Hi, we need a floor-standing six-axis robot arm for the car plants we supply. They handle body panels and carry spot-welding guns. It has to carry 210 kg, with the load's centre of gravity up to 200 mm in front of the tool flange and 200 mm off its axis. It must reach 2.7 m from its turning axis to the wrist centre and work all the way round, with no blind sector behind it. I want at least 100°/s on the three main axes, 150°/s on the wrist axes and ±0.1 mm repeatability. If it runs away at full speed and load, the main axes must be stopped mechanically.

The halls give us 400 V three-phase with 8 kW per robot, up to 55 °C, and dust and water jets, so IP65. The cabinet is a separate job. Tools bolt to an ISO 9409-1-125-11-M10 flange. The floor plates are already there: eight M24 at ±325/±230 and ±230/±325 mm from the centre, plus two 20 mm pins on a 790 mm circle, at 45° and 225° from the front. Customers run their own tool lines in nominal 48 corrugated hose, 54 mm outside, and it mustn't hang into the work. Keep the whole thing under 1,250 kg, movable with a forklift on 125 by 50 mm forks. Fitters must be able to change any motor without taking the arm apart.

We'd build 1,500 a year and want the arm to cost us about €18,000 without the cabinet. We have what any robot builder has: sheet-metal, machining, gear-cutting, moulding and paint shops, plus outside foundries, forges, extruders, electronics houses and drive suppliers.

# The design

**What 210 kg does at 2.7 m**

The load weighs 210 × 9.81 = 2,060 N. I set the link at 1,150 mm, and the forearm at 1,220 mm ahead of the elbow and 115 mm above it. The shoulder stands 330 mm ahead of the turning axis. A2 stops 5° short of level, so the reach is 330 + 1,150 × cos 5° + 1,225 = 2,701 mm.

With the load at the flange I estimate 9,100 N m at A2 from arm and load together. With the load's centre at its limits and the wrist tilted up, the load moves out by another 245 mm. That adds 500 N m, so 9,600. At 115°/s, or 2.0 rad/s, lifting that takes 19 kW, and the supply is 8 kW. The arm therefore needs balancing.

A coil spring is the simple answer. To pull nearly evenly, from 26 to 32 kN over 197 mm, it would store about 17 kJ. At roughly 200 J/kg that is nearly 90 kg of wire. I take a hydraulic cylinder with two 0.95 l nitrogen accumulators instead. A 55 mm bore and a 28 mm rod leave 1,760 mm². Charged to 150 bar, the gas stands at about 183 bar with the link fully forward: 32.3 kN on a lever of 188 mm, or 6,100 N m. About 3,500 N m is left for the drive, which is 7.0 kW at full speed. With the link upright the pull passes almost through A2 and does nothing. There the drive has to carry the load's 3,490 N m and the weight of forearm and wrist by itself.

Hot gas compressed fast reaches an estimated 261 bar, so I design for 265 and fit a 350 bar bursting disc. The barrel's thinnest wall, 4 mm under its O-ring groove, sees 26.5 × 27.5 / 4 = 182 MPa, and 241 at the disc's 350 bar. S355 yields at 355. The barrel screws into the manifold, so the honed bore sees no weld.

**Six drives**

Planetary gearboxes would be cheaper, but their backlash is multiplied by nearly 3 m of arm. I buy two-stage cycloidal reducers with their main bearings inside. One 5.5 kW motor size serves A1 to A3 and one 2.5 kW size the wrist, which keeps the part count and the cost down.

| Axis | Static need, N m | Rated / peak, N m | Speed |
|---|---|---|---|
| A1 | none | 5,000 / 12,000 | 120°/s |
| A2 | 3,500 at full reach, more with the link upright | 5,900 / 15,000 | 115°/s |
| A3 | 3,490 from the load | 5,000 / 12,000 | 112°/s |
| A4 | 960 | 1,400 / 2,800 | 179°/s |
| A5 | 960 | 1,400 / 2,800 | 172°/s |
| A6 | 410 | 800 / 1,800 | 220°/s |

A1 only accelerates. The load alone is 210 × 3.17² = 2,110 kg m², so the peak torque gives at most 5.7 rad/s². A5's need is the load's distance from its axis, √(423² + 200²) = 468 mm, times 2,060 N. The fastest motor is A5's: 172 / 6 × 240 = 6,880 rpm, against 7,200 allowed.

The output joints hold by friction. On A2, 21 M12 screws at 55 kN on a 122 mm radius, with a friction of 0.15, give 21,100 N m for a peak of 15,000. A5 has room for only twelve M8, so a diamond-coated shim raises its friction to 0.4: 12 × 22 kN × 0.053 m × 0.4 = 5,600 N m for a peak of 2,800.

**Keeping weight out of the wrist**

Three wrist motors weigh 33 kg. Mounted at the wrist instead of behind the elbow, they would add 33 × 9.81 × 1.45 = 470 N m to A3. I put them behind the elbow and run three tubular shafts through the forearm. The longest is 715 mm between its joints. As a 35/29 mm steel tube it whirls at about 10,700 rpm, well above 6,900.

At the wrist root, 24:36 spur gears pass the motion to nested shafts on the A4 axis. Bevel gears then turn the corners to A5 and A6. The wrist body is a slim central neck and the swivel housing straddles it, so the hand can swing ±125°.

The A5 reducer is 180 mm across. A catalogue unit of that size gives about half the torque I need. The A4 size would do it, but it is 224 mm across and heavier, at the worst place on the arm. I have the A5 and A6 units built to order.

**Iron low down, aluminium far out**

At 1,500 a year the large pieces are cored sand castings. Weldments would need jigs, stress relief and much more labour, and dies this large cost too much for the volume. The cost aim also picks the metals: ductile iron for base, column and link arm, and A356 from the forearm outward, where mass costs torque. The load puts about 2,500 N m into the round part of the forearm, 230 mm across with an 11 mm wall. That is about 6 MPa, and A3's peak of 12,000 N m would make 30. A356-T6 stands about 60 in fatigue, so aluminium is strong enough there. The castings carry 3 mm of machining stock and mostly 1.5° of draft.

The wrist root and the wrist's two covers go into gravity dies. Brackets, fork pockets and flat panels are laser-cut. The spur gears are hobbed 16MnCr5, hardened, and go out to have their flanks ground.

**More than one turn, and then a wall**

Working all round takes ±185°, or 370° in all, so one fixed lug can't be the A1 stop. A lug on the column drags a steel slider 71 mm either way along a channel in the base, and drives it into a buffer. The buffers are single-use steel crush tubes. With the load at the flange, I estimate 7.2 kJ at A1 against 130 kN × 57 mm = 7.4 kJ. A2 brings 5.9 kJ and gets a stiffer 175 kN tube, meant to halt the link before the balancing cylinder bottoms. A3 brings 2.8 kJ, exactly what its tube takes.

**Cables and the tool hose**

The harness enters at the back of the base, coils on a tray, and rises through the hollow A1 reducer. It then follows the link to the elbow. A small box on the column holds the board that reads all six resolvers, so one data cable goes to the cabinet.

The tool hose runs outside, where customers can reach it. Behind the elbow it forms a loop and passes through a box in which a spring draws it back over 260 mm of travel.

**Building and servicing it**

The A1 reducer is bolted to the column, and both go down onto the base. The link follows with the A2 reducer, then the forearm with the A3 reducer. The wrist is built on a bench and bolted on. Each drive shaft goes in through its motor's hole, a funnel guides it, and it snaps onto its pinion. The motor then slides onto the shaft's spline. The cylinder, boxes, harness, oil and hose come last.

Every motor bolts on from outside. A wrist motor draws off its spline and leaves the shaft in place. A motor on a loaded axis needs the arm propped first, and A2 and A3 need their oil drained. Unloaded, A2 needs more than a prop: at full reach the gas lifts with 6,100 N m against the arm's 9,100 − 2,060 × 2.594 = 3,760. So the fitter props the arm and, while A2's brake still holds, lets the counterbalance's oil out through its fill coupling. That is about 1,760 mm² × 197 mm = 0.35 l. Once the gauge reads zero only weight pulls, the prop holds it, and the motor can come off. Where the arm stands near balance, it is propped on both sides. The oil is caught, and afterwards a hand pump brings all of it back with the arm in the same pose. At full reach the gauge then shows about 183 bar with the gas at 20 °C, and more in a hot hall. Pump and hose are to come with the robot, and aren't in the model yet.

**Check against the brief**

- Payload: static torque met on A1, A4, A5 and A6, provided the maker proves the special A5 and A6 ratings. On A2 it is met at full reach; with the link upright or leaning back it is to be tested. On A3 the load leaves 1,510 N m for forearm and wrist; to be tested.
- Reach: met, 2,701 mm. All-round work: met, ±185°.
- Speed: met by gearing, but not by the supply when A2 and A3 lift together, or when one of them lifts 5,000 N m alone: 112°/s at the slowest main axis and 172°/s at the slowest wrist axis. With the load's centre at its limits, four axes can lift at full speed only in short bursts: A2 needs 7.0 kW and A3 at least 6.8 from 5.5 kW motors, A4 3.0 and A5 2.9 from 2.5 kW motors.
- Repeatability: to be tested.
- Mechanical stops: missed on all three main axes, by estimate, with the load's centre at its limits. There A1 brings about 7.9 kJ to a buffer for 7.4, and A3 about 3.1 kJ to one for 2.8. A2's cylinder bottoms 10.8° past the range, so its tube can fold 41 mm at most and take 175 × 0.041 = 7.2 kJ. The 6.5 kJ, and 0.7 that weight adds on the way, use that up even with the drive cut. With each drive still pushing at its peak on the buffer's lever, and the weight helping on A2 and A3, A1 needs a tube above 7.9 / 0.057 + 12 / 0.28 = 182 kN, A2 one above 6.5 / 0.041 + 18.5 / 0.218 = 243 kN and A3 one above 3.1 / 0.040 + 15.5 / 0.182 = 163 kN, and more for the forearm's own weight. Whether the lugs bear that has to be worked out.
- 400 V: met. 8 kW: missed by A2 alone at full reach and 115°/s, where 7.0 kW at the joint are 7.0 / 0.85 = 8.2 at the motor, and likely more with the link upright. At 100°/s they are 7.2, and the motor's and drive's losses have to be added; a full cycle is to be tested. Missed when A3 lifts too at full speed: 7.0 + 6.8 = 13.8 kW. The cabinet's control therefore holds what the drives draw to 8 kW. It slows such lifts to 8,000 / (2 × 5,000) = 0.8 rad/s, or 46°/s, and by the losses below that, when the link is upright and both axes carry A3's rated 5,000 N m. One of them lifting that alone is held to 8,000 / 5,000 = 1.6 rad/s, or 92°/s, again less the losses. That costs cycle time and falls short of the 100°/s asked. It stays open: the cabinet needs an energy store for such lifts, or the buyer must grant more power, which I have yet to ask.
- IP65 and 55 °C: to be tested. The motors' ratings at that heat have to come from their maker. The base is open below and drains; its sockets are potted.
- Tool flange: met. Bolt circle, threads, pin hole, 160 mm rim and 80 mm centring recess follow the standard. In a flange 25 mm thick the heads of its own screws would stand in that recess. At 33 mm they lie sunk below it, at the price of 8 mm more lever for the load. The counterbores still break about half of the recess's wall. Three arcs of 47° are left, 120° apart, so a tool's spigot can shift by at most 1 / cos 36° = 1.24 times its radial clearance. The hose holder's collar leaves 10 mm of the rim free, so a tool can centre on that instead.
- Floor plate: met, with eight 25 mm holes and two reamed 20 mm ones at the places given.
- Tool hose: clamps fit it. How it follows the wrist and whether it keeps out of the work are to be tested; at full pull its loop turns on about 150 mm, which the hose's maker must allow.
- Mass: met by estimate, 1,126 of 1,250 kg with hose package; to be weighed.
- Forks: met for size, with windows of 190 by 76 mm. With the robot on two pockets, the bar over a fork sees about 110 MPa of S355's 355. The pose that keeps the centre of mass between the forks has to be worked out.
- Motor change: met by layout; on A2 the counterbalance's oil is let out first.
- Cost: not costed; quotes have to show whether €18,000 holds. Iron castings, two motor sizes and laser-cut brackets serve it.

The harness isn't settled either. It flexes on about 70 mm over A1 and A3, where 120 is usual, and the 16 mm cables lie on 64 mm in the base, where 80 is usual. Both bends must be widened, or the cables' maker must warrant the tighter ones, and then they need a flexing test.

The model below doesn't have the stronger crush tubes yet. Before release I have to choose them and check their lugs, and the horns and ears that carry them.

design.py (build123d, millimetres) builds the pieces and their assembly, and ends with product, the parts list, where each made piece names the folder of its shop programs. Its other words: bodies: what moves as one, the first standing still; joins: how the copies of a body hold; joints: a tree, each at 0 in the pose drawn; flexible: thin and springy; stops: copies that meet at the end of a range; loops: pins that close a linkage; couples: gears, screws, belts and cables; springs: their two ends; cables: drawn only; order: each copy with the way it comes from, and how far; show: about six seconds of the product at work; stands: false if it is held, hung or bolted down; mounted: what a wall, door or bench holds; yearly: how many are made in a year; spec: the ratings, loads, sizes and flows of such a product; turn: leaves its place by turning; drives: what moves each axis; tools: tool points with their payload; harnesses: wires and cables with their ends, holds and runs, cut to length; tolerances: datums, sizes and fits that matter, by piece. Part 1 of 6:

FILE: design.py
"""Six-axis floor robot, 210 kg at 2.7 m, with counterbalance, hose package and fork pockets."""
import math
from bisect import bisect
from collections import namedtuple
from functools import cache
from itertools import accumulate

from build123d import *


UP, DOWN, FRONT, BACK, FAR, NEAR = (0, 0, 1), (0, 0, -1), (1, 0, 0), (-1, 0, 0), (0, 1, 0), (0, -1, 0)
Cut = namedtuple("Cut", "on size height fit", defaults=(4, False))  # a machined floor: plane, diameter or (length, width[, corner]), height; a fit has a lead-in
Holes = namedtuple("Holes", "on at d depth kind head pitch", defaults=("drill", None, None))  # kind: drill, tap or ream; head: a counterbore's (d, depth)
Seal = namedtuple("Seal", "d z cord")  # an O-ring in a spigot of that diameter


def facing(way, at=(0, 0, 0), turn=0):
    """The plane through a point whose normal points that way, turned about this normal."""
    return Plane(Plane(at, FAR if abs(Vector(way).X) > 0.7 else FRONT, way).location * Rot(0, 0, turn))


def polar(r, angle):
    return r * math.cos(math.radians(angle)), r * math.sin(math.radians(angle))


def ring(d, count, start=0):
    return [polar(d / 2, start + 360 * k / count) for k in range(count)]


def grid(length, width, x=0, y=0):
    return sorted({(x + i * length / 2, y + j * width / 2) for i in (-1, 1) for j in (-1, 1)})


def radial(r, angle, z):
    """The plane that touches a cylinder about z."""
    return facing((*polar(1, angle), 0), (*polar(r, angle), z))


def within(frame, plane):
    """A plane that is given in a frame."""
    return Plane(frame * plane.location)


# ---- Axes
SHOULDER_X, SHOULDER_Z, LINK, ELBOW_RISE, FOREARM, HAND = 330, 645, 1150, 115, 1220, 223
SHOULDER = Pos(SHOULDER_X, 0, SHOULDER_Z)
ELBOW = SHOULDER * Pos(0, 0, LINK)
WRIST = ELBOW * Pos(FOREARM, 0, ELBOW_RISE)
RANGE = {"A1": (-185, 185), "A2": (-50, 85), "A3": (-210, 78), "A4": (-350, 350), "A5": (-125, 125), "A6": (-350, 350)}

# ---- Shop practice and standard parts
STOCK, DRAFT, LEAD, FIT, PRESS, CENTRE = 3, 1.5, 0.8, 0.04, 0.01, [(0, 0)]
PITCH = {3: 0.5, 4: 0.7, 5: 0.8, 6: 1, 8: 1.25, 10: 1.5, 12: 1.75, 16: 2, 20: 2.5, 24: 3}
CLEAR = {3: 3.4, 4: 4.5, 5: 5.5, 6: 6.6, 8: 9, 10: 11, 12: 13.5, 16: 17.5}
HEAD = {3: (5.5, 2.5), 4: (7, 3), 5: (8.5, 4), 6: (10, 5), 8: (13, 6), 10: (16, 8), 12: (18, 10), 16: (24, 14)}  # ISO 4762: head, socket
BONDED_SEAL = {6: (6.7, 10, 1), 8: (8.7, 13, 1), 12: (12.7, 18, 1.5), 16: (16.7, 24, 1.5), 18: (18.7, 26, 1.5)}  # bore, outside, thickness
SHIMS, SHIM = {15: 21, 20: 28, 30: 42}, 0.5  # DIN 988: a pack lies on each side of every bevel gear, and leaves move from one to the other to set the mesh
CIRCLIP = {15: (14.3, 1.1), 20: (19, 1.3), 27: (25.6, 1.3), 30: (28.6, 1.6), 40: (37.5, 1.85), 45: (42.5, 1.85)}  # DIN 471 grooves: root, width
EARTH_WASHER = (8.4, 15, 0.8)  # DIN 6798 A
O_RING_GROOVE, SQUEEZED = {1.5: (1.25, 2), 2: (1.5, 2.8), 3: (2.5, 4)}, 0.8  # cord: depth, width; flat gaskets are drawn free, and sit in this share of their thickness
BEARINGS = {"6002": (15, 32, 9, 20.5), "6004": (20, 42, 12, 27), "6306": (30, 72, 19, 44), "6810": (50, 65, 7, 55), "6822": (110, 140, 16, 119), "GE40": (40, 62, 28, 53)}  # bore, outside, width, inner ring
EYE_RING = 22  # ISO 12240-1: the outer ring of a GE 40 is narrower than its inner ring
SMALL_KEY, LOW_KEY, MOTOR_KEY = (5, 5, 10, 3), (6, 4, 10, 2.5), (10, 8, 40, 5)  # DIN 6885: width, height, length, seat depth

# ---- Two-stage cycloidal reducers: z = 0 is the back of the case's flange, the output faces +z
Reducer = namedtuple("Reducer", "d flange barrel rear front length carrier race bore pilot circle screws screw sink out_circle group step out_screw crank sun gear")
REDUCERS = {
    "A1": Reducer(480, 80, 400, 6, 80, 88, 330, 18, 100, 140, 440, 20, 16, 38, 290, 6, 10.5, 16, 118, 66, 14),
    "A2": Reducer(380, 65, 326, 8, 100, 108, 272, 15, 56, 140, 350, 24, 12, 0, 244, 7, 10, 12, 74, 20, 14),
    "A3": Reducer(304, 45, 250, 8, 80, 87, 206, 13, 56, 100, 278, 16, 12, 13, 172, 5, 17.5, 16, 62, 20, 14),
    "A4": Reducer(224, 37, 180, 18, 37, 41, 156, 8, 45, 80, 202, 16, 10, 11, 134, 4, 17, 10, 50, 24, 8),
    "A5": Reducer(180, 18, 148, 3, 52, 56, 126, 7, 20, 74, 164, 12, 8, 0, 106, 4, 15, 8, 38, 13, 8),
    "A6": Reducer(164, 21, 128, 22, 21, 25, 108, 6, 15, 50, 147, 18, 6, 7, 88, 3, 26, 10, 33, 10, 8),
}
RATIO = {"A1": 257, "A2": 267, "A3": 252, "A4": 147, "A5": 160, "A6": 103}
R1, R2, R3, R4, R5, R6 = REDUCERS.values()
CASE_HOLES = {axis: ring(r.circle, r.screws, 180 / r.screws) for axis, r in REDUCERS.items()}
OUT_HOLES = {axis: [polar(r.out_circle / 2, pillar + r.step * (k - (r.group - 1) / 2)) for pillar in (60, 180, 300) for k in range(r.group)] for axis, r in REDUCERS.items()}
# The output joints hold by friction, with screws of class 12.9 whose heads bear on bare metal: A2 21,100 N m at 55 kN a screw, A3 19,300 at 100 kN, A5 5,600 at 22 kN on its friction shim.
BOLTED_THROUGH = {"A2": 16, "A5": 3}  # these carriers are screwed on from the input side: the depth of the counterbores
A2_FACE_GROOVE, A5_SCREW_SEAL = (264, 2.8, 1.5), (12.2, 1)  # their oil is sealed in the joint: by an O-ring round all of A2's screws, and one in a recess round each of A5's
FRICTION_SHIM = (82, 123, 0.2)  # bore, outside, thickness; its diamond coat gives a friction of 0.4 at least
A5_DOWEL_AT, A5_DOWEL, DOWEL_ROOM = [polar(49, 120)], (12, 26, 15), 0.3  # diameter, length, depth in the wrist; the pilot centres the carrier, and the dowel only clocks it
OIL_ANGLES = {"A1": (90,), "A3": (180, 270), "A4": (0, 292.5)}  # fillers and drains round the cases; the others are in the castings
CASE_SEALS = {axis: Seal(r.barrel, -2.5, 2) if r.rear > 4 else Seal(r.barrel, -2.1, 1.5) for axis, r in REDUCERS.items()}
PILOT_SEALS = {axis: Seal(REDUCERS[axis].pilot, REDUCERS[axis].length + 2.1, 1.5) for axis in ("A2", "A4", "A5", "A6")}
SPIGOT = 4  # the least length of a spigot

# ---- Servomotors: z = 0 is the flange's face, the shaft points to +z
Motor = namedtuple("Motor", "square plate body length spigot circle screw shaft reach stator rotor stack key")
MAIN_MOTOR = Motor(190, 16, 172, 240, 180, 215, 12, 32, 56, 156, 100, 110, MOTOR_KEY)
WRIST_MOTOR = Motor(126, 12, 122, 220, 110, 130, 8, 20, 40, 102, 62, 105, None)  # its shaft is splined, and draws out of the drive shaft
MOTOR_SEALS = {m: Seal(m.spigot, 2.1, 1.5) for m in (MAIN_MOTOR, WRIST_MOTOR)}
SHAFT_SEAL = (47, 7)  # DIN 3760: seat, width; it keeps the gear oil out of a main motor
MOTOR_HOLES = {m: ring(m.circle, 4, 45) for m in (MAIN_MOTOR, WRIST_MOTOR)}
SOCKETS = {MAIN_MOTOR: [((24, 108, -190), FAR, 40), ((-24, 108, -190), FAR, 20)],  # M40 or M23 power and M17 resolver sockets: mouth, way out, diameter
           WRIST_MOTOR: [((-21, 80, -138), (-polar(1, 30)[0], 0, 0.5), 26), ((-21, 80, -175), (-polar(1, 30)[0], 0, 0.5), 20)]}

# ---- Hose and harness clamps: the hose runs along x, the foot lies below
HOSE, TRUNK, BUNDLE, CLAMP_RISE, CLAMP_FOOT, CLAMP_WIDTH = 54, 41, 34, 50, 6, 30
CLAMP_HOLES, CLAMP_PAD = grid(54, 0), (84, 44)
SHEET, SHEET_RADIUS, BRACKET_HOLES = 6, 8, grid(40, 0)

# ---- End stops: a lug folds a steel crush tube against a horn, just past the range; the tube is renewed after a crash
# At full speed with the payload A1 brings 7.2 kJ, A2 5.9 and A3 2.8. The long buffer takes 7.4 kJ, the short one 2.8.
# A2 has the stiff one, which halts the link before the counterbalance's piston bottoms or the link reaches the manifold.
Buffer = namedtuple("Buffer", "length wall kilonewtons stroke")
LONG_BUFFER, STIFF_BUFFER, SHORT_BUFFER = Buffer(85, 3, 130, 57), Buffer(80, 3.6, 175, 50), Buffer(60, 2, 70, 40)
BUFFER_D, BUFFER_PLATE, BUFFER_STUD, BUFFER_LEAN, LUG_WIDTH = 50, 3, 10, 6, {"A2": 64, "A3": 54}  # a buffer stands square to the lug at about half its stroke
LUG_ANGLES = {"A2": (-51, 101), "A3": (-58.5,)}  # on A2 a second lug ends the backward travel, on the horn's other side
Stop = namedtuple("Stop", "ends r gap rise height horn lug")  # where the lugs end; a buffer's radius, the horn's distance from a lug's middle, the buffer's and the horn's height; the horn's two radii; a lug's reach
A2_STOP = Stop((LUG_ANGLES["A2"][1] - RANGE["A2"][0], LUG_ANGLES["A2"][0] - RANGE["A2"][1]), 218, 88.5, 33, 60, (188, 262), 246)
A3_STOP = Stop(tuple(LUG_ANGLES["A3"][0] + end for end in RANGE["A3"][::-1]), 182, 70.5, 66, 92, (152, 212), 205)


def horn_faces(stop):
    """The foot of each face that carries a buffer, and the side of the lug that it lies on."""
    return [(Rot(0, 0, end + side * BUFFER_LEAN) * Pos(0, side * stop.gap), side) for end, side in zip(stop.ends, (1, -1))]


def buffer_holes(on, stop):
    """The studs' holes in the horn's two drafted faces."""
    return {f"buffer {k}": Holes(within(on.location * foot * Rot(-side * DRAFT, 0, 0), facing((0, -side, 0), (stop.r, 0, stop.rise))), CENTRE, 10, BUFFER_STUD + 3, "tap")
            for k, (foot, side) in enumerate(horn_faces(stop))}


# ---- Mastering: on each axis the gauge pushes a cartridge's sprung pin onto the other link, and finds a notch there at zero
PROBE_REACH, PROBE_GAP, PROBE_THREAD, CASE_PROBES = {"block": 16, "case": 26, "lug": 50}, 1, 10, {"A4": 270, "A6": 0}  # A4 and A6 read their carriers through the case, at these angles
GAUGE_BLOCK, GAUGE_RISE, GAUGE_HOLES = (14, 40, 16), 10, grid(0, 28)  # it carries the cartridges of A1 and A5; the pin points to +x
GAUGE_TRACK = PROBE_REACH["block"] + PROBE_GAP - GAUGE_BLOCK[0] / 2


def notch(on):
    return Holes(on, CENTRE, 4, 0.3)


def gauge_notch(seat):
    return notch(within(seat.location, facing(BACK, (GAUGE_TRACK, 0, GAUGE_RISE))))


# ---- Base
FOOT, FOOT_CORNER, FOOT_WAIST, FOOT_TOP, FOOT_RELIEF, BASE_TOP, BASE_ROOF, BASE_WALL = 377, 242, 354, 35, 6, 250, 215, 20
BELL = [(28, 304, 2.7), (42, 281, 2.7), (62, 271, 2.7), (110, 260, 2.55), (170, 241, 2.25), (222, 226, 2), (243, 216, 2)]  # height, half width, fullness
BLEND = [(215, 172, 132), (265, 148, 102), (300, 102, 74), (335, 52, 51), (374, 18, 33)]  # the bell runs out toward each corner: distance, half width, height
TOWER_FRONT, TOWER_BACK, TOWER_TOP, TOWER_HALF, TOWER_LEAN, DUCT_TOP = -345, -485, 320, 198, 7, 236
PANEL = Plane(Pos(TOWER_BACK, 0, FOOT_RELIEF) * Rot(0, TOWER_LEAN, 0) * facing(BACK, (0, 0, 160)).location)  # the connector panel's seat
PANEL_SIZE, PANEL_WINDOW, PANEL_HOLES, LID, GASKET = (310, 230), (250, 170, 20), grid(284, 204) + grid(0, 204) + grid(284, 0), 3, 2
POWER_SOCKET, POWER_HOLES, DATA_SOCKET, EARTH_STUD = (0, 0), grid(130, 32), (60, -60), (-70, -60)  # size 24 B bulkhead housing, M23 socket, M8 stud
FORK_X, FORK_Y, FORK_Z, FORK_SEAT, FORK_SHEET, FORK_RADIUS, FORK_TOE = 195, 330, 169, 38, 10, 23, 118
FORK_FRAME, FORK_WINDOW, FORK_LEG, FORK_HOLES = (236, 120), (190, 76), 66, grid(38, 0, -76, -8)
ANCHORS, WASHER_SEAT = grid(650, 460) + grid(460, 650), 52  # eight M24 floor bolts
BASE_CLAMP = facing(DOWN, (-175, -115, 210), 35)  # the harness reaches it in a service loop, so the connector panel draws out by 70
TRAY_SEAT, TRAY_D, TRAY_THICK, TRAY_HOLES = facing(DOWN, (0, 0, 10)), 640, 2, [polar(308, 65 * k) for k in range(-2, 3)]  # the harness's A1 coil lies on it
TRAY_DRAINS = CENTRE + ring(500, 4, 45)  # the base is open below, and what runs down the cable way drains out
STOP_LUG, STOP_THICK, SCALLOP = (56, 22, 68, 62), 25, 34  # the A1 stop lug: length, that of its shoulders, width there and at its tip; the recesses for the ring's screws, in two of which its ears lie
A1_GAUGE = facing(UP, (*polar(R1.d / 2 + GAUGE_TRACK, 144), BASE_TOP + 2), 144 - 180)
# The lug drags a light slider along a greased channel and drives it into one of two fixed buffers. It pushes between the channel's walls, 16 degrees off their line at most
SLIDER_SEAT, CHANNEL, CHANNEL_RIBS, RUN_OUT = facing(UP, (-291, 0, DUCT_TOP - 3)), (96, 334, 16), ((-50, 12), (59, 28)), (40, 420)  # width, length, depth; each rib's middle and width; the channel's drain
SLIDER_FOOT, DOG, SLIDER_TRAVEL = (CHANNEL[0] - 0.4, 60, 18), (77, 24, 78), 71
BUFFER_X, BUFFER_Z, STOP_EAR, EAR_TOP = -314, 281.5, (66, 21), SLIDER_SEAT.origin.Z + DOG[2] + 0.5
EAR_Y = SLIDER_TRAVEL + DOG[1] / 2 + LONG_BUFFER.length + 0.7
EAR_FACES = [within(Pos(BUFFER_X, side * EAR_Y, BUFFER_Z) * Rot(-side * DRAFT, 0, 0), facing((0, -side, 0))) for side in (1, -1)]
KEEPER_SEAT, KEEPER, KEEPER_HOLES = facing(UP, (-321, 0, EAR_TOP)), (36, 376, 4), grid(0, 358)  # a strip from ear to ear keeps the slider in
BASE_CUTS = [*(Cut(facing(DOWN, (x, y, 0), 45 if x * y > 0 else -45), (230, 110)) for x, y in grid(552, 552)),
             Cut(facing(DOWN, (0, 0, BASE_ROOF)), 336), Cut(BASE_CLAMP, (100, 60)), Cut(TRAY_SEAT, TRAY_D + 4, 5),
             Cut(facing(UP, (0, 0, BASE_TOP)), 350), Cut(facing(UP, (0, 0, BASE_TOP - 8)), R1.pilot, 8, True),
             *(Cut(facing(UP, (x, y, FORK_SEAT)), (134, 76), 16) for x, y in grid(266, 644)), Cut(A1_GAUGE, (32, 58)),
             Cut(SLIDER_SEAT, CHANNEL[:2], CHANNEL[2] + 1), Cut(within(Pos((CHANNEL[0] - RUN_OUT[0]) / 2, 0), SLIDER_SEAT), RUN_OUT, CHANNEL[2] + 1),
             *(Cut(within(Pos(12, y), KEEPER_SEAT), (64, 50)) for _, y in KEEPER_HOLES),
             *(Cut(facing(UP, (x, y, FOOT_TOP - 2)), WASHER_SEAT) for x, y in ANCHORS[2:]),
             Cut(facing(UP, (219, FOOT + 12, FOOT_RELIEF - 0.5)), (110, 30), FOOT_TOP)]  # the last is the gate's flat
BASE_HOLES = {"carrier": Holes(facing(DOWN, (0, 0, BASE_ROOF)), OUT_HOLES["A1"], CLEAR[16], 37),
              "pins": Holes(facing(UP, (0, 0, FOOT_TOP)), ring(790, 2, 45), 20, 37, "ream"), "anchors": Holes(facing(UP, (0, 0, FOOT_TOP - 2)), ANCHORS, 25, FOOT_TOP),
              "forks": Holes(facing(UP, (0, 0, FORK_SEAT)), [p for x, y in FORK_HOLES for p in grid(2 * (FORK_X + x), 2 * (FORK_Y + y))], 16, 36, "tap"),
              "panel": Holes(PANEL, PANEL_HOLES, 6, 19, "tap"), "clamp": Holes(BASE_CLAMP, CLAMP_HOLES, 8, 17, "tap"), "keeper": Holes(KEEPER_SEAT, KEEPER_HOLES, 6, 12, "tap"),
              **{f"buffer {k}": Holes(Plane(face.offset(-STOP_EAR[1]).location * Rot(180, 0, 0)), CENTRE, 10, STOP_EAR[1] + 4, "tap") for k, face in enumerate(EAR_FACES)},
              "earth": Holes(facing(DOWN, (0, 0, BASE_ROOF)), [polar(R1.out_circle / 2, angle) for angle in (240, 120)], 8, 18, "tap"),
              "tray": Holes(TRAY_SEAT, TRAY_HOLES, 6, 13, "tap"), "gauge": Holes(A1_GAUGE, GAUGE_HOLES, 5, 12, "tap")}

# ---- Column
TABLE_Z, DECK_Z, GEAR_ROOF, COLUMN_WALL = BASE_TOP + R1.length, 422, 382, 17
CENTRE_SEAT = GEAR_ROOF + BEARINGS["6822"][2] + 0.2  # the floor of the seat for the A1 centre gear's upper bearing, with its end play
A1_MOTOR_X, A1_MOTOR_Z, A2_MOTOR_Y, CHEEK_Y, CHEEK_D, RECESS_D, CHEEK_EAR = -150, 490, 45, 125, 410, 376, (70, 230)  # the ear on top: length, height over A2
CHEEK_PAD = (84, 216)  # the flat on the cheek's front: width, distance from A2
HULL = [(-500, 562, 656, -30, 165, 3.5), (-440, 528, 658, -62, 178, 4), (-350, 462, 656, -118, 182, 4), (-240, 392, 650, -162, 178, 4), (-100, 356, 652, -182, 170, 4),
        (30, 354, 692, -184, 150, 3.5), (130, 358, 762, -168, 110, 3.5), (230, 385, 812, -134, 70, 3.5), (330, 452, 838, -104, 40, 3.5)]  # x, bottom, top, far and near side, fullness
WELL, WELL_X, WELL_Y = (330, 256), -112, 5
WELL_FLOOR, TUBE_LIP, SEAL_TOP, TUBE_TOP = DECK_Z - 8, (120, 12), 425, 440  # the cable tube's seal stands in a collar above the floor, and the tube above the seal
WELL_DRAINS = {"floor drains": Holes(facing(FAR, (10, 178, WELL_FLOOR + 7)), grid(280, 0), 16, 70), "sump drain": Holes(within(Pos(-265, 0, 400) * Rot(0, 27, 0), facing(DOWN)), CENTRE, 10, 21)}
PIVOT, PIVOT_FACE, PIVOT_SEAT, PIN_D = (-440, -262, 612), -230, (50, 60), 40
BOX_AT, BOX_SIZE, BOX_HEIGHT, BOX_WALL, BOX_HOLES = (-372, -76, 662), (166, 148), 90, 5, grid(80, 90)
A1_SEAT, A2_SEAT = facing(DOWN, (0, 0, TABLE_Z)), facing(NEAR, (SHOULDER_X, 0, SHOULDER_Z))
A1_MOTOR_SEAT, A2_MOTOR_SEAT = facing(UP, (A1_MOTOR_X, 0, A1_MOTOR_Z)), facing(FAR, (SHOULDER_X, A2_MOTOR_Y, SHOULDER_Z))
PIVOT_BOSS, TAIL_PAD, EAR_PAD, WELL_PAD = facing(NEAR, (PIVOT[0], PIVOT_FACE, PIVOT[2])), facing(NEAR, (-310, -186, 490), 90), facing(DOWN, (-30, -268, TABLE_Z)), facing(UP, (0, 92, TUBE_TOP), 180)
SIDE_PAD, BELLY_PAD, FILLERS = facing(FAR, (-330, 134, 556), 90), facing(DOWN, (-330, 0, 430), 90), [facing(UP, (x, y, 412)) for x, y in ((10, -88), (125, -128))]
FILLER_CUTS = [Cut(seat, 26, 20) for seat in FILLERS]
COLUMN_EARTH, MOTOR_BOSS = facing(FAR, (-140, 177, 505)), (32, 12)  # bosses keep the A2 motor's screws out of the oil: diameter, distance from the reducer's seat
COLUMN_CUTS = [Cut(SIDE_PAD, (92, 52), 14), Cut(BELLY_PAD, (100, 56), 6), Cut(A1_SEAT, 496, 7), Cut(facing(NEAR, (EAR_PAD.origin.X, -226, TABLE_Z - 15)), (104, 30), 64), Cut(A1_SEAT.offset(-R1.rear - 1), R1.barrel, R1.rear + 1, True),
               Cut(facing(DOWN, (0, 0, CENTRE_SEAT)), BEARINGS["6822"][1] - 2 * PRESS, CENTRE_SEAT - GEAR_ROOF, True), Cut(facing(DOWN, (0, 0, SEAL_TOP)), TUBE_LIP[0], SEAL_TOP - CENTRE_SEAT, True),
               Cut(A1_MOTOR_SEAT, (216, 216, 32), 8), Cut(A1_MOTOR_SEAT.offset(-6), MAIN_MOTOR.spigot, 6, True), Cut(facing(UP, BOX_AT), (150, 190), 10),
               Cut(A2_SEAT, R2.d + 6), Cut(A2_SEAT.offset(-R2.rear - 1), R2.barrel, R2.rear + 1, True), Cut(PIVOT_BOSS, 104), Cut(PIVOT_BOSS.offset(-PIVOT_SEAT[1]), *PIVOT_SEAT, True), Cut(TAIL_PAD, (90, 56)),
               Cut(COLUMN_EARTH, (64, 60), 6), Cut(A2_MOTOR_SEAT, 290), Cut(A2_MOTOR_SEAT.offset(-6), MAIN_MOTOR.spigot, 6, True),
               Cut(facing(FAR, (0, R1.d / 2 - 3, TABLE_Z + 30)), (100, 100)), Cut(facing(NEAR, (SHOULDER_X, 46, SHOULDER_Z + CHEEK_EAR[1] + 15)), (110, 30), 52)]  # two flats to stand on
COLUMN_HOLES = {"A1 case": Holes(A1_SEAT, CASE_HOLES["A1"], 16, 29, "tap"), "A1 motor": Holes(A1_MOTOR_SEAT, MOTOR_HOLES[MAIN_MOTOR], 12, 22, "tap"),
                "A2 case": Holes(A2_MOTOR_SEAT.offset(STOCK), CASE_HOLES["A2"], CLEAR[12], 50, head=(20, STOCK)), "A2 motor": Holes(A2_MOTOR_SEAT, MOTOR_HOLES[MAIN_MOTOR], 12, 22, "tap"),
                "oil": Holes(A2_MOTOR_SEAT, grid(0, 250), 16, 23, "tap", pitch=1.5), **buffer_holes(A2_SEAT, A2_STOP), "box": Holes(facing(UP, BOX_AT), BOX_HOLES, 6, 11, "tap"),
                "tail": Holes(TAIL_PAD, BRACKET_HOLES, 8, 16, "tap"), "ear": Holes(EAR_PAD, BRACKET_HOLES, 8, 16, "tap"), "well": Holes(WELL_PAD, BRACKET_HOLES, 8, 16, "tap"), "through": Holes(EAR_PAD, BRACKET_HOLES, 8 - PITCH[8], 44),
                "side": Holes(SIDE_PAD, CLAMP_HOLES, 8, 16, "tap"), "belly": Holes(BELLY_PAD, CLAMP_HOLES, 8, 16, "tap"), "earth": Holes(COLUMN_EARTH, grid(0, 30, 14), 8, 19, "tap"),
                **{f"filler {k}": Holes(seat, CENTRE, 16, 34, "tap", pitch=1.5) for k, seat in enumerate(FILLERS)}, **WELL_DRAINS}

# ---- Resolver converter box and board
BOARD_SIZE, BOARD_AT, BOARD_THICK, BOARD_HOLES = (140, 80), (0, -12, 22), 1.6, grid(130, 50, 0, -5)
GLAND_PITCH, GLAND_Z = 18, 28  # the glands stand in two staggered rows, 25.5 apart, so that a socket fits over each
LID_HOLES, LID_WINDOW = grid(140, 122), (152, 134, 46)
BOARD_PLUGS, PLUG_Y, GLAND_XS = ("J6", "J5", "J4", "J3", "J7", "J2", "J1"), 31, [GLAND_PITCH * k for k in range(-3, 4)]  # J1 to J6 take the resolvers, J7 the data cable
DATA_CORES = ("RX_P", "TX_P", "+24V", "RX_N", "TX_N", "GND")  # pins k and k + 3 are a twisted pair; with six ways, its plug is unlike the resolvers'
PLUG_PEGS = [p for ref, x in zip(BOARD_PLUGS, GLAND_XS) for p in grid(0 if ref == "J7" else 4.72, 0, x, PLUG_Y + 4.32)]  # Micro-Fit 43045 headers: one peg with six ways, two with eight
GLAND_WALL = Plane(Pos(0, BOX_SIZE[1] / 2, BOX_HEIGHT) * Rot(-DRAFT, 0, 0) * facing(FAR, (0, 0, GLAND_Z - BOX_HEIGHT)).location)
BOX_CUTS = [Cut(face, (184, 166)) for face in (facing(DOWN), facing(UP, (0, 0, BOX_HEIGHT)))]
BOX_DRILLED = {"lid": Holes(facing(UP, (0, 0, BOX_HEIGHT)), LID_HOLES, 5, 13, "tap"), "floor": Holes(facing(UP, (0, 0, 8)), BOX_HOLES, CLEAR[6], 10, head=(12, 1)),
               "board": Holes(facing(UP, BOARD_AT), BOARD_HOLES, 3, 8, "tap"), "glands": Holes(GLAND_WALL, [(x, (k % 2 - 0.5) * GLAND_PITCH) for k, x in enumerate(GLAND_XS)], 12, 9, "tap", pitch=1.5)}

# ---- Link arm: origin on A2, in the plane of the forearm
LINK_PARTING, LINK_WALL, FOOT_RIM, HEAD_RIM, HEAD_WALL = -215, 15, -67, -153, 30
LINK_ROWS = [(-15, -236, 184, -350, -186), (90, -208, 180, -356, -182), (250, -164, 160, -364, -180), (450, -140, 139, -372, -184), (700, -124, 123, -378, -190),
             (900, -121, 120, -378, -192), (1040, -136, 136, -378, -190), (1140, -147, 147, -378, -188), (1297, -147, 147, -378, -188)]  # z, back, front, outer and inner side
LINK_FACE = [(-308, -70), (-329, 200), (-345, 500), (-355, 850), (-334, 1100), (-276, 1320)]  # y, z of the flat outer face
A3_Y, EYE_AT, EYE_SLOT, LUG_FACE, LUG_BACK, LUG_R = -105, (-190, -8), 50, -326, -193, 52
WINDOW_D, WINDOW_DROP, LINK_LAND, LINK_RIB = 208, 185, (48, 116), (16, 5)  # the lands across the outer face, and the rib between them: width, height
LINK_BOSSES, LINK_BOSS_Y = grid(164, 154, 0, 520), -361
LINK_FOOT, LINK_HEAD, LINK_LUG = facing(FAR, (0, -R2.length, 0)), facing(FAR, (0, A3_Y - R3.length, LINK)), facing(NEAR, (EYE_AT[0], LUG_FACE, EYE_AT[1]))
HEAD_INSIDE = facing(NEAR, (0, A3_Y - R3.length - HEAD_WALL, LINK))
LINK_PADS = [facing(NEAR, (24, -334, 183), 90), facing(NEAR, (12, LINK_BOSS_Y, 875), 90), facing(NEAR, (0, -236, LINK - 150), 90)]  # two hose clamps outside, the harness clamp inside
LINK_PIN, LINK_PIN_HOLES, PIN_RECESS = 102, ring(58, 3, 90), (78, 10)  # the pin's head lies sunk in the lug
PIN_SEAT, LUG_TOPS = LINK_LUG.offset(-PIN_RECESS[1]), {"A2": -8, "A3": -132}
LUG_SEATS = {axis: [facing(FAR, (0, LINK_PARTING, z), -angle) for angle in LUG_ANGLES[axis]] for axis, z in (("A2", 0), ("A3", LINK))}
LUG_PROBES = {axis: within(LUG_SEATS[axis][0].location * Pos(stop.lug, 0) * Rot(0, -DRAFT, 0), facing(FRONT, (0, 0, rise))) for axis, stop, rise in (("A2", A2_STOP, 185), ("A3", A3_STOP, 74))}
LINK_CUTS = [Cut(facing(FAR, (0, FOOT_RIM, 0)), 380), Cut(LINK_FOOT, 290), Cut(LINK_FOOT.offset(-6), R2.pilot, 6, True), Cut(facing(FAR, (0, HEAD_RIM, LINK)), 308), Cut(LINK_HEAD, 220),
             Cut(LINK_HEAD.offset(-6), R3.pilot, 6, True), Cut(HEAD_INSIDE, 202), Cut(LINK_LUG, 112), Cut(PIN_SEAT, *PIN_RECESS), Cut(PIN_SEAT.offset(-LINK_PIN - 1), PIN_D, LINK_PIN + 1, True),
             *(Cut(pad, (92, width)) for pad, width in zip(LINK_PADS, (LINK_LAND[1] + 8, LINK_LAND[1] + 8, 52))),
             Cut(facing(NEAR, (R2.d / 2 + 12, LINK_PARTING + 15, 0)), (30, 90), 34)]  # the last is the gate's flat
BOSS_CUTS = [Cut(facing(NEAR, (x, LINK_BOSS_Y, z)), 42) for x, z in LINK_BOSSES]
LINK_HOLES = {"foot": Holes(LINK_FOOT, OUT_HOLES["A2"], R2.out_screw, 23, "tap"), "head": Holes(HEAD_INSIDE, OUT_HOLES["A3"], CLEAR[R3.out_screw], HEAD_WALL + 2), "pin": Holes(PIN_SEAT, LINK_PIN_HOLES, 6, 12, "tap"),
              "bosses": Holes(facing(NEAR, (0, LINK_BOSS_Y, 0)), LINK_BOSSES, 12, 50, "tap"), **{f"clamp {k}": Holes(pad, CLAMP_HOLES, 8, 32 if k < 2 else 18, "tap") for k, pad in enumerate(LINK_PADS)},
              "earth": Holes(HEAD_INSIDE, [polar(80, angle) for angle in (120, 0)], 8, 18, "tap"),
              **{f"{axis} pin way": Holes(on, CENTRE, 5, PROBE_REACH["lug"]) for axis, on in LUG_PROBES.items()}, **{f"{axis} probe": Holes(on, CENTRE, 8, PROBE_THREAD + 2, "tap") for axis, on in LUG_PROBES.items()},
              "foot drain": Holes(facing(DOWN, (0, LINK_PARTING + 15, -R2.d / 2)), CENTRE, 8, LINK_WALL + 5),
              "drains": Holes(facing(FAR, (0, -176, 0)), [(x, -z) for x, z in (*LINK_BOSSES, (LINK_PADS[0].origin.X, LINK_PADS[0].origin.Z + CLAMP_HOLES[1][0]))], 8, 44)}  # they take the fixture's screws

# ---- Wrist: origin at its centre
SEAM_X, ROOT_X, A4_X, WEB_X, PLATE_X, PLATE_BACK, FOREARM_D, ROOT_BORE = -504, -490, -387, -434, -487, -510, 230, 180
ROOT_FLUTES = (40, 3.5, 95)  # they run out between the screws: diameter, depth, length
MODULE, PINION_TEETH, WHEEL_TEETH, CROSS_TEETH, GEAR_WIDTH, BACKLASH = 2, 24, 36, 47, 12, 0.12
PINION_R, CROSS_X = MODULE * (PINION_TEETH + WHEEL_TEETH) / 2, MODULE * CROSS_TEETH
PINION_ANGLE, WHEEL_X, WHEEL_BORE = {"A4": 180, "A5": 90, "A6": 0}, {"A4": -450, "A5": -467, "A6": -484}, {"A4": 45, "A5": 27, "A6": 15}
PINIONS = [polar(PINION_R, angle) for angle in PINION_ANGLE.values()]
SHAFT_D, TUBE_D, TUBE_BORE, CARDAN_D, JOINT_REACH, JOINT_BORE, JOINT_GAP, HUB_START, HUB_PIN = 15, 30, 18, 20, 58, 34, 4, 30, 14  # a joint's hub runs the gap clear of the motor's spigot or the pinion's seal
DRIVE_TUBE, HUB_SPIGOT = (29, 35), (30, 26)  # the tube whirls at 10,700 rpm, and runs at 6,900 at most
SPLINE_MODULE, SPLINE_TEETH, SPLINE_LENGTH, SPLINE_PLAY = 1, 17, 21, 0.04  # a drive shaft snaps onto its pinion's tail, and slides on its motor's shaft with 2 of end play
SNAP_RING = (16, 14.2, 1.6)  # DIN 7993 A: the nose that it is pushed over, its bore, its wire
SPLINE_D = SPLINE_MODULE * (SPLINE_TEETH + 2)
LARGE_BEVEL, SMALL_BEVEL = (26, 34, 50, 34), (15, 22, 30, 22)  # toe, heel and back of the hub from the apex; teeth
LARGE_HUB, SHAFT_END, INNER_BEARING_X, CROSS_GEAR_Y = 38, 3, PLATE_X - 14, 84  # where a large bevel's circlip bears; how far a shaft stands out of its last part
# The A6 shaft is located just behind its bevel, by a thrust bearing on the hollow shaft's end. Its rear bearing floats, and a wave spring there draws it home.
THRUST_BEARING, WAVE_SPRING, FLOAT = (28, 4), (23.5, 31.5, 2), 0.6  # AXK 1528 with its two washers; bore, outside, fitted height
NECK_X, HEAD_R, HEAD_FRONT, HEAD_NEAR, HEAD_FAR, TRUNNION_SEAT = A4_X + R4.length, 62, 49, -50, 57, 15
NECK = [(-330, 53, 53, 2.1), (-270, 52, 51, 2.6), (-180, 50, 46, 3), (-110, 49, 43, 3), (-20, 49, 43, 3)]  # x, half width, half height, fullness
FRONT_BEARING_X, REAR_BEARING_X = -LARGE_BEVEL[2] - BEARINGS["6306"][2], NECK_X + 8
FORK_NEAR, FORK_FAR, A5_Y, A6_X, CASE_FLOOR, CASE_FACE, CASE_R, CASE_ROOM, COVER_HEIGHT, COVER_RIM = -53, 60, HEAD_FAR + FRICTION_SHIM[2] + R5.length, 165, -70, -99, 64, 51, 17, 8
SLEEVE_NOSE, SLEEVE_D, SLEEVE_FLANGE, SLEEVE_END, SLEEVE_HOLES = 50, 56, 80, 76, ring(68, 4, 45)
COVER_HOLES = [(CROSS_X / 2 + s * (CROSS_X / 2 + x), y) for s in (-1, 1) for x, y in (polar(57.5, a) for a in (-100, -35, 35, 100))]
COVER_RIDGE = 7  # the cover is roofed, with a crease along its middle
COVER_GASKET, GASKET_HOLES = 1, [(x - CROSS_X / 2, y) for x, y in COVER_HOLES]
GASKET_SIZE, GASKET_WINDOW = ((CROSS_X + 2 * r, 2 * r, r - 1) for r in (CASE_R, CASE_ROOM))
CAP_RIM, CAP_HEIGHT, CAP_ROOM = 9, 28, 18
SHORT_HOLES, LONG_HOLES, DOWEL = CASE_HOLES["A4"][1::4], [p for k, p in enumerate(CASE_HOLES["A4"]) if k % 4 != 1], [polar(R4.circle / 2, 270)]
A4_SEAT, A5_SEAT, A6_SEAT, ROOT_BACK = facing(FRONT, (A4_X, 0, 0)), facing(NEAR, (0, A5_Y, 0)), facing(FRONT, (A6_X, 0, 0)), facing(BACK, (ROOT_X, 0, 0))
SHORT_BEHIND, DOWEL_BEHIND = ([(y, -z) for y, z in points] for points in (SHORT_HOLES, DOWEL))
PLATE_CAP = (28, 4)
PLATE_CUTS = [*(cut for y, z in PINIONS for cut in (Cut(facing(BACK, (PLATE_X - 11.5, y, z)), 37, 11.5, True), Cut(facing(FRONT, (PLATE_X - 12.2, y, z)), 42, 12.2, True))),
              Cut(facing(BACK, (INNER_BEARING_X, 0, 0)), PLATE_CAP[0], INNER_BEARING_X - PLATE_BACK, True), Cut(facing(FRONT, (INNER_BEARING_X - FLOAT, 0, 0)), 32, PLATE_X - INNER_BEARING_X + FLOAT, True)]
BORE_GROOVE = Cut(facing(FRONT, (INNER_BEARING_X + BEARINGS["6002"][2] + WAVE_SPRING[2], 0, 0)), 33.7, 1.3)  # DIN 472; the wave spring bears on this circlip
PLATE_GROOVE = (186, 3, 1.5)  # for the O-ring toward the wrist root: diameter, width, depth
PLATE_HOLES = {"long": Holes(facing(FRONT, (ROOT_X, 0, 0)), LONG_HOLES, CLEAR[10], 16), "dowel": Holes(facing(FRONT, (ROOT_X, 0, 0)), DOWEL, 6, 16, "ream"),
               "short": Holes(facing(BACK, (SEAM_X, 0, 0)), SHORT_BEHIND, CLEAR[6], 16, head=(11, 7))}
ROOT_CUTS = [Cut(A4_SEAT, 240), Cut(A4_SEAT.offset(-R4.rear - 1), R4.barrel, R4.rear + 1, True), Cut(ROOT_BACK, 244), Cut(ROOT_BACK.offset(-4), ROOT_BORE, 4, True),
             *(cut for y, z in PINIONS for cut in (Cut(facing(BACK, (WEB_X + 18, y, z)), 34, 19), Cut(facing(BACK, (WEB_X + 12, y, z)), 42, 12, True)))]
ROOT_HOLES = {"long": Holes(A4_SEAT, LONG_HOLES, CLEAR[10], A4_X - ROOT_X + 2), "short": Holes(A4_SEAT, SHORT_HOLES, 10, 22, "tap"),
              "plate": Holes(ROOT_BACK, SHORT_BEHIND, 6, 15, "tap"), "dowel": Holes(ROOT_BACK, DOWEL_BEHIND, 6, 10, "ream")}
A5_GAUGE, NECK_PORTS = facing(NEAR, (-102, HEAD_NEAR, 0)), [facing(way, (-140, 0, 0)).offset(47) for way in (NEAR, FAR)]  # filler and drain of the bevel gears' room
NECK_CUTS = [Cut(facing(BACK, (NECK_X, 0, 0)), 190, 8), Cut(facing(BACK, (NECK_X + 5, 0, 0)), R4.pilot, 5, True), Cut(facing(BACK, (REAR_BEARING_X + 19, 0, 0)), 72, 22, True),
             Cut(facing(FRONT, (HEAD_FRONT, 0, 0)), 150, 18), Cut(facing(FRONT, (FRONT_BEARING_X, 0, 0)), 72, HEAD_FRONT - FRONT_BEARING_X, True),
             Cut(facing(FAR, (0, HEAD_FAR, 0)), 130, 6), Cut(facing(FAR, (0, 22, 0)), R5.pilot, HEAD_FAR - 22, True),
             Cut(facing(NEAR, (0, HEAD_NEAR, 0)), 130, 6), Cut(facing(NEAR, (0, HEAD_NEAR + TRUNNION_SEAT, 0)), 65, TRUNNION_SEAT, True),
             Cut(A5_GAUGE, (32, 56)), *(Cut(port, 22) for port in NECK_PORTS)]
NECK_FLANGE, HEAD_SEAT = 32, (57, 16)  # the face for the screws' heads: inner radius, room above it
NECK_HOLES = {"A4": Holes(facing(BACK, (NECK_X, 0, 0)), OUT_HOLES["A4"], CLEAR[10], NECK_FLANGE + 2), "A5": Holes(facing(FAR, (0, HEAD_FAR, 0)), OUT_HOLES["A5"], 8, 16, "tap"),
              "dowel": Holes(facing(FAR, (0, HEAD_FAR, 0)), [(x, -z) for x, z in A5_DOWEL_AT], A5_DOWEL[0], A5_DOWEL[2] + 1, "ream"), "gauge": Holes(A5_GAUGE, GAUGE_HOLES, 5, 12, "tap"),
              **{f"oil {k}": Holes(port, CENTRE, 12, 21, "tap", pitch=1.5) for k, port in enumerate(NECK_PORTS)}}
RING_FACE = facing(FAR, (0, A5_Y - R5.flange, 0))
A6_OIL_X, A6_OIL_Y = 137.5, 80
SWIVEL_PORTS = [facing(FAR, (A6_OIL_X, A6_OIL_Y, z)) for z in (-12, 12)]  # one takes the oil of A6, the other the air; two ways join its reducer's room to the gear case
SWIVEL_CUTS = [Cut(facing(NEAR, (CROSS_X / 2, CASE_FACE, 0)), (236, 142), 8), *(Cut(facing(NEAR, (x, CASE_FLOOR, 0)), 98) for x in (0, CROSS_X)), Cut(facing(FAR, (A6_OIL_X, A6_OIL_Y, 0)), (22, 48), 5),
               Cut(facing(NEAR, (CROSS_X, -10, 0)), 51, 61), *(Cut(facing(NEAR, (x, CASE_FLOOR + 22, 0)), SLEEVE_D, 22, True) for x in (0, CROSS_X)),
               Cut(RING_FACE, 190, 8), Cut(facing(FAR, (0, FORK_FAR - 1, 0)), R5.barrel, A5_Y - R5.flange - FORK_FAR + 1, True),
               Cut(A6_SEAT, 178, 8), Cut(A6_SEAT.offset(-R6.rear - 1), R6.barrel, R6.rear + 1, True)]
SWIVEL_HOLES = {"cover": Holes(facing(NEAR, (0, CASE_FACE, 0)), COVER_HOLES, 5, 10, "tap"), "A5": Holes(RING_FACE, CASE_HOLES["A5"], 8, 20, "tap"), "A6": Holes(A6_SEAT, CASE_HOLES["A6"], 6, 13, "tap"),
                "through": Holes(RING_FACE, CASE_HOLES["A5"][4:8], 8 - PITCH[8], 38), "sleeves": Holes(facing(NEAR, (0, CASE_FLOOR, 0)), [(x + u, v) for x in (0, CROSS_X) for u, v in SLEEVE_HOLES], 5, 12, "tap"),
                "oil ways": Holes(facing(NEAR, (A6_OIL_X, CASE_FLOOR, 0)), grid(0, 24), 6, 12), "notch": gauge_notch(A5_GAUGE),
                **{f"oil {k}": Holes(port, CENTRE, 12, 19, "tap", pitch=1.5) for k, port in enumerate(SWIVEL_PORTS)}}
COVER_CUTS, CAP_CUTS = [Cut(facing(DOWN, (CROSS_X / 2, 0, 0)), (240, 146))], [Cut(facing(DOWN), 194), Cut(facing(DOWN, (0, 0, SPIGOT + 1)), R5.barrel, SPIGOT + 1, True)]
COVER_DRILLED = {"screws": Holes(facing(UP, (0, 0, COVER_HEIGHT)), COVER_HOLES, CLEAR[5], COVER_HEIGHT + 2, head=(10, COVER_HEIGHT - COVER_RIM))}
CAP_DRILLED = {"screws": Holes(facing(UP, (0, 0, CAP_HEIGHT)), CASE_HOLES["A5"], CLEAR[8], CAP_HEIGHT + 2, head=(14, CAP_HEIGHT - CAP_RIM)), "oil": Holes(facing(UP, (0, 0, CAP_HEIGHT)), CENTRE, 16, 14, "tap", (25, 0.5), 1.5)}
FLANGE_D, FLANGE_THICK, FLANGE_RECESS = 160, HAND - A6_X - R6.length, (80, 8)  # ISO 9409-1-125-11-M10, with its 80 H7 recess; the carrier's screws are sunk below the recess, and leave three arcs of its wall
FLANGE_FACE = facing(UP, (0, 0, FLANGE_THICK))
FLANGE_HOLES = {"tool": Holes(FLANGE_FACE, ring(125, 12, 90)[1:], 10, 15, "tap"), "pin": Holes(FLANGE_FACE, ring(125, 1, 90), 10, 10, "ream"),
                "carrier": Holes(FLANGE_FACE, OUT_HOLES["A6"], CLEAR[10], FLANGE_THICK + 2, head=(17, FLANGE_RECESS[1] + 11))}

# ---- Forearm: origin on A3
FOREARM_END, MOTOR_X, MOTOR_Z, MOTOR_YS, MOTOR_PLATE, FOREARM_WALL, PAD_Z = FOREARM + SEAM_X, -118, 165, (-58, 70, 198), 24, 11, 256
FOREARM_ROWS = [(-106, 100, 231, -258, 120, 6), (0, 99, 234, -244, 120, 5.5), (100, 98, 234, -220, 119, (4, 4.5)), (190, 52, 233, -200, 117, (2.8, 3)), (290, 8, 232, -176, 116, 2.3),
                (420, 1, 231, -146, 115, 2.1), (570, 1, 229, -120, 114, 2), (700, 2, 228, -113, 113, 2)]  # x, bottom, top, far and near side, fullness
A3_SEAT, A3_MOTOR_SEAT, FOREARM_FACE = facing(NEAR, (0, A3_Y, 0)), facing(FAR), facing(FRONT, (FOREARM_END, 0, ELBOW_RISE))
WRIST_MOTOR_SEATS = [facing(BACK, (MOTOR_X, y, MOTOR_Z)) for y in MOTOR_YS]
PAD_XS, FOREARM_EARTH = (-70, 310), facing(FAR, (130, 230, 150))
NOSE_BOSS_X, BOSS_HOLLOW = FOREARM_END - 96, [(0, -1), (6, -1, 3), (12, 20), (0, 20)]  # the boss under the nose is cored out from inside
HORN_FOOT, HORN_BACKING = facing(NEAR, (0, -90, 0)), 150  # the wall is doubled behind the A3 horn
HAUNCH, HAUNCH_WIDTH, HAUNCH_TOP = [(80, -20, 20), (340, 14, 90)], 100, 130  # x, bottom, radius of the near edge
GUIDE_WEB, GUIDE_EDGE, GUIDE_BORE, FUNNEL = (12, 28), -30, 36, (52, 10)  # a web behind the mouth, whose cast funnels lead the three shafts onto the pinions
MOUNT_HOLES = [(x, y) for x in PAD_XS for y in (-24, 24)]
SIDE_PADS = [facing(NEAR, (330, -121, 88), -60), facing(NEAR, (420, -121, 104)), facing(FAR, (200, 212, 150))]  # harness clamp, hose bracket, harness bracket
FOREARM_CUTS = [Cut(A3_SEAT, 312, 26), Cut(A3_SEAT.offset(-R3.rear - 1), R3.barrel, R3.rear + 1, True),
                Cut(facing(BACK, (MOTOR_X, MOTOR_YS[1], MOTOR_Z)), (410, 160), 12), *(Cut(seat.offset(-6), WRIST_MOTOR.spigot, 6, True) for seat in WRIST_MOTOR_SEATS),
                Cut(FOREARM_FACE, 240, 8), Cut(FOREARM_FACE.offset(-7), ROOT_BORE, 7, True), *(Cut(facing(NEAR, (x, 44, PAD_Z + 15)), (70, 30), 88) for x in PAD_XS),
                *(Cut(within(Pos(-GUIDE_WEB[1] - 1, y, z), FOREARM_FACE), GUIDE_BORE, 18) for y, z in PINIONS)]
A3_MOTOR_CUTS = [Cut(A3_MOTOR_SEAT, (194, 194, 26)), Cut(A3_MOTOR_SEAT.offset(-6), MAIN_MOTOR.spigot, 7)]
RING_LEAD, RING_LEAD_ANGLE = 1.4, 20  # ISO 3601-2: the cone that leads the A3 motor's O-ring into its register
A3_MOTOR_LEAD = [(MAIN_MOTOR.spigot / 2, -RING_LEAD), (MAIN_MOTOR.spigot / 2 + RING_LEAD * math.tan(math.radians(RING_LEAD_ANGLE)), 0)]
PLUGGED = {name: Holes(on, at, 10, depth, "tap", pitch=1) for name, on, at, depth in (  # these take the fixture's screws, and then a vent and five plugs
    ("far rear", facing(FAR, (-66, 256, 168)), CENTRE, 22), ("near rear", facing(NEAR, (-66, -122, 168)), CENTRE, 20),
    ("far front", facing(FAR, SIDE_PADS[1].offset(-274).origin), BRACKET_HOLES, 28), ("back", facing(BACK, (MOTOR_X + 8, 6, MOTOR_Z - 5)), grid(0, 60), 20))}
PLUG_HOLLOW, PLUG_WALL = (28, 16), 12  # the far front bosses are cored from inside: diameter and depth, and the wall that is left
FOREARM_HOLES = {"A3 case": Holes(A3_SEAT, CASE_HOLES["A3"], 12, 21, "tap"), "A3 motor": Holes(A3_MOTOR_SEAT, MOTOR_HOLES[MAIN_MOTOR], 12, 22, "tap"), **buffer_holes(HORN_FOOT, A3_STOP), **PLUGGED,
                 "earth": Holes(FOREARM_EARTH, CENTRE, 8, 18, "tap"),
                 "wrist": Holes(FOREARM_FACE, LONG_HOLES, 10, 20, "tap"), "mount": Holes(facing(UP, (0, 0, PAD_Z)), MOUNT_HOLES, 8, 18, "tap"),
                 **{f"motor {k}": Holes(seat, MOTOR_HOLES[WRIST_MOTOR], 8, 15, "tap") for k, seat in enumerate(WRIST_MOTOR_SEATS)},
                 **{f"pad {k}": Holes(pad, BRACKET_HOLES if k else CLAMP_HOLES, 8, 32 if k == 1 else 16, "tap") for k, pad in enumerate(SIDE_PADS)}}

# ---- Counterbalance: z runs from the pivot to the link's pin, x points down
EYE_POINT = (SHOULDER_X + EYE_AT[0], PIVOT[1], SHOULDER_Z + EYE_AT[1])
CYLINDER_WAY = Vector(EYE_POINT) - Vector(PIVOT)
CYLINDER = Plane(PIVOT, Vector(FAR).cross(CYLINDER_WAY), CYLINDER_WAY).location
BORE, BARREL_D, ROD_D, EYE_THREAD, STUD, PIVOT_EYE, ROD_EYE = 55, 70, 28, 24, 28, (118, 56, 75), (92, 44, 85)  # an eye: diameter, width, neck
LOCK_NUT = (36, 12)  # ISO 8675; it locks the cylinder in the pivot eye with the accumulators upright
BARREL_START, BARREL_END, CAP_THREAD, PISTON_AT, PISTON_LENGTH, MANIFOLD_AT, MANIFOLD_THICK, MANIFOLD_ARM, PORT_X = 101, 386, 60, 124, 44, 372, 50, 130, 105
PISTON_HUB, MANIFOLD_BEVEL = (40, 14), (10, 16)  # while an A2 buffer folds, the hub enters the manifold, or the link passes over its bevelled arm
# The honed barrel takes no weld: it screws into a boss of the manifold, M70x2, where a pilot centres it and an O-ring seals it.
BARREL_THREAD, BARREL_SEAL, MANIFOLD_BOSS = (355, 374), Seal(66, 382.5, 2), (90, 14)

MOST_BAR, BURST_BAR = 265, 350  # real nitrogen at 55 C, drawn out fast, reaches 261 bar: three quarters of the disc that guards the accumulators
GLAND_D, GLAND_LENGTH, GLAND_FLANGE, GLAND_HOLES = 44, 22, (78, 8), ring(61, 4, 45)
SIDE_PORTS = {name: facing(NEAR, (x, -22, 21)) for name, x in (("gauge", -84), ("fill", 84))}
BARREL_SOCKET = [(BARREL_D / 2 - 1, -MANIFOLD_BOSS[1]), (BARREL_D / 2 - 1, 6), (BARREL_SEAL.d / 2, 8), (BARREL_SEAL.d / 2, BARREL_END - MANIFOLD_AT), (25, BARREL_END - MANIFOLD_AT), (25, MANIFOLD_THICK - GLAND_LENGTH)]
SOCKET_THREAD = (-MANIFOLD_BOSS[1], BARREL_THREAD[1] - MANIFOLD_AT + 1)
MANIFOLD_CUTS = [*(Cut(facing(DOWN, (x, 0, 0)), (110, 110)) for x, _ in grid(MANIFOLD_BOSS[0] + 114, 0)),
                 Cut(facing(UP, (0, 0, MANIFOLD_THICK)), (310, 110)), Cut(facing(UP, (0, 0, MANIFOLD_THICK - GLAND_LENGTH - 1)), GLAND_D, GLAND_LENGTH + 1, True),
                 *(Cut(facing(UP, (s * (MANIFOLD_ARM + 12), 0, -0.5)), (24, 80), MANIFOLD_THICK + 1) for s in (-1, 1)), *(Cut(port, 26) for port in SIDE_PORTS.values())]
MANIFOLD_HOLES = {"ports": Holes(facing(DOWN), grid(2 * PORT_X, 0), 18, 16, "tap", pitch=1.5), "gland": Holes(facing(UP, (0, 0, MANIFOLD_THICK)), GLAND_HOLES, 8, 14, "tap"),
                  **{f"way {s}": Holes(facing((s, 0, 0), (s * MANIFOLD_ARM, 0, 21)), CENTRE, 10.5, MANIFOLD_ARM - 22) for s in (-1, 1)},
                  **{f"plug {s}": Holes(facing((s, 0, 0), (s * MANIFOLD_ARM, 0, 21)), CENTRE, 12, 14, "tap", pitch=1.5) for s in (-1, 1)},
                  **{name: Holes(port, CENTRE, 12, 15, "tap", pitch=1.5) for name, port in SIDE_PORTS.items()}}

# ---- Hose package
RETRACTOR = Pos(112, 0, 350)  # the middle of the box, from A3
DUCT_LENGTH, DUCT_SIDE, DUCT_WALL, END_WALL, END_HOLES, MOUNT_THICK, GUIDE_X, OUTRIGGER = 484, 100, 3, 12, grid(0, 79), 12, 281, (-160, 350)
SPACER = RETRACTOR.position.Z - DUCT_SIDE / 2 - MOUNT_THICK - PAD_Z
SPRING_D, SPRING_WIRE, SLIDER, PULL = 70, 4.5, 36, 260
DUCT_XS, DUCT_STOP = (END_WALL / 2 - DUCT_LENGTH / 2, DUCT_LENGTH / 2 - END_WALL / 2), [(END_WALL + SLIDER + PULL + 4 - DUCT_LENGTH / 2, 0)]  # a screw's tip stops the spring seat
HOSE_GROOVE, RETAINER = HOSE - 2, (66, 3)  # ribs and rings grip in the hose's corrugations; the ring that pulls the spring seat
# The stroke comes out of the loop behind the elbow. It is 910 long, so at full pull it still turns on a radius of 150.
HOSE_LOOP = [((-463, 381, -33), (-1, -0.4, -0.1)), ((-550, 156, -41), (0.5, -1, 0.1))]  # from the box's middle: place, heading
SPRING_FITTED = DUCT_LENGTH - 2 * END_WALL - SLIDER
HOLDER_ROLL, COLLAR_D, COLLAR_THICK, COLLAR_TOP, POST_D, POST_BORE, POST_TOP, BLOCK = 9, 188, 20, 160, 25, 13, 318, (76, 40, 36)
BRACKETS = {  # the underside's path from the foot (across, up), the width, and each clamp's seat: distance along the second leg, turn
    "Tail": ([(40, 0), (-160, 0), (-160, 112)], 70, [(62, 90)]), "Ear": ([(18, 0), (-62, 0), (-62, -176)], 80, [(152, 0), (54, 0)]),
    "Well": ([(18, 0), (-42, 0), (-42, 150)], 64, [(106, 90)]), "Arm": ([(18, 0), (-42, 0), (-42, 140)], 80, [(100, 30)]),
    "Elbow": ([(18, 0), (-42, 0), (-42, 150)], 80, [(124, 0)])}


# ---------------------------------------------------------------- Features

def rounded_path(points, closed=True):
    """Lines through points (x, y), with an arc at each point that has a radius (x, y, r)."""
    corners = []
    for k, p in enumerate(points):
        b = Vector(p[:2])
        if len(p) == 2:
            corners.append([b])
            continue
        u, v = ((Vector(q[:2]) - b).normalized() for q in (points[k - 1], points[(k + 1) % len(points)]))
        half = math.acos(u.dot(v)) / 2
        corners.append([b + u * (p[2] / math.tan(half)), b + (u + v).normalized() * (p[2] / math.sin(half) - p[2]), b + v * (p[2] / math.tan(half))])
    edges = [Edge.make_three_point_arc(*c) for c in corners if len(c) == 3]
    edges += [Edge.make_line(a[-1], b[0]) for a, b in zip(corners, corners[1:] + corners[:closed]) if (a[-1] - b[0]).length > 1e-6]
    return Wire(edges)


def outline(points):
    face = Face(rounded_path(points))
    return face if face.normal_at().Z > 0 else -face


def shape(size, radius=10, at=CENTRE):
    """A sketch of circles of a diameter, or of rounded rectangles (length, width[, corner])."""
    with BuildSketch() as sketch:
        with Locations(*at):
            RectangleRounded(*(*size, radius)[:3]) if isinstance(size, tuple) else Circle(size / 2)
    return sketch.sketch


def oval(length, radius):
    with BuildSketch() as sketch:
        with Locations((length / 2, 0)):
            SlotCenterToCenter(length, 2 * radius)
    return sketch.sketch


def spun(profile, on=Plane.XY):
    """The solid that a profile (r, z) sweeps about the plane's normal."""
    return on * Solid.revolve(Plane.XZ * outline(profile), 360, Axis.Z)


def turn(profile, on=Plane.XY, mode=Mode.ADD):
    revolve(on * (Plane.XZ * outline(profile)), Axis(on.origin, on.z_dir), mode=mode)


def band(inside, outside, z0, z1, edge=0):
    """The profile of a ring or disc, with its outer edges chamfered."""
    r = outside / 2
    return [(inside / 2, z0), *([(r - edge, z0), (r, z0 + edge), (r, z1 - edge), (r - edge, z1)] if edge else [(r, z0), (r, z1)]), (inside / 2, z1)]


def raised(sketch, on, start, end, taper=0, mode=Mode.ADD):
    """Extrudes a sketch between two heights over a plane; it narrows by the taper as it goes."""
    extrude(on.offset(start) * sketch, end - start, taper=taper, mode=mode)


def drafted(sketch, parting, above, below, mode=Mode.ADD):
    """A block that narrows both ways from the parting."""
    for height in (above, -below):
        raised(sketch, parting, 0, height, DRAFT, mode)


def roofed(profile, on, pull):
    """A turned shape that lies along the parting: its flat ends rise to a ridge there, for draft."""
    (_, low), (_, high), r = profile[0], profile[-1], max(profile)[0] + 1
    rise = r * math.tan(math.radians(1.1))
    longer = [(p[0], p[1] + (rise + 1) * ((p[1] == high) - (p[1] == low)), *p[2:]) for p in profile]
    side = Plane(on.origin, pull, Vector(pull).cross(on.z_dir)).offset(-r)
    return spun(longer, on) & Solid.extrude(side * outline([(-r, low), (0, low - rise), (r, low), (r, high), (0, high + rise), (-r, high)]), side.z_dir * 2 * r)


def swept(cut):
    """The room that a cut clears."""
    if isinstance(cut.size, tuple):
        return Solid.extrude(cut.on * shape(cut.size).face(), cut.on.z_dir * cut.height)
    r, h = cut.size / 2, cut.height
    return spun([(0, 0), (r, 0), *([(r, h - LEAD), (r + LEAD + 0.2, h + 0.2), (0, h + 0.2)] if cut.fit else [(r, h), (0, h)])], cut.on)


def machine(cuts):
    """Faces first, then the seats."""
    for fit in sorted({cut.fit for cut in cuts}):
        add([swept(cut) for cut in cuts if cut.fit == fit], mode=Mode.SUBTRACT)


def pilot(holes):
    """Diameter and depth of the drilled hole."""
    pitch = holes.pitch or PITCH.get(holes.d)
    return (holes.d - pitch, holes.depth + 2 * pitch) if holes.kind == "tap" else (holes.d - 0.2, holes.depth + 1.5) if holes.kind == "ream" else (holes.d, holes.depth)
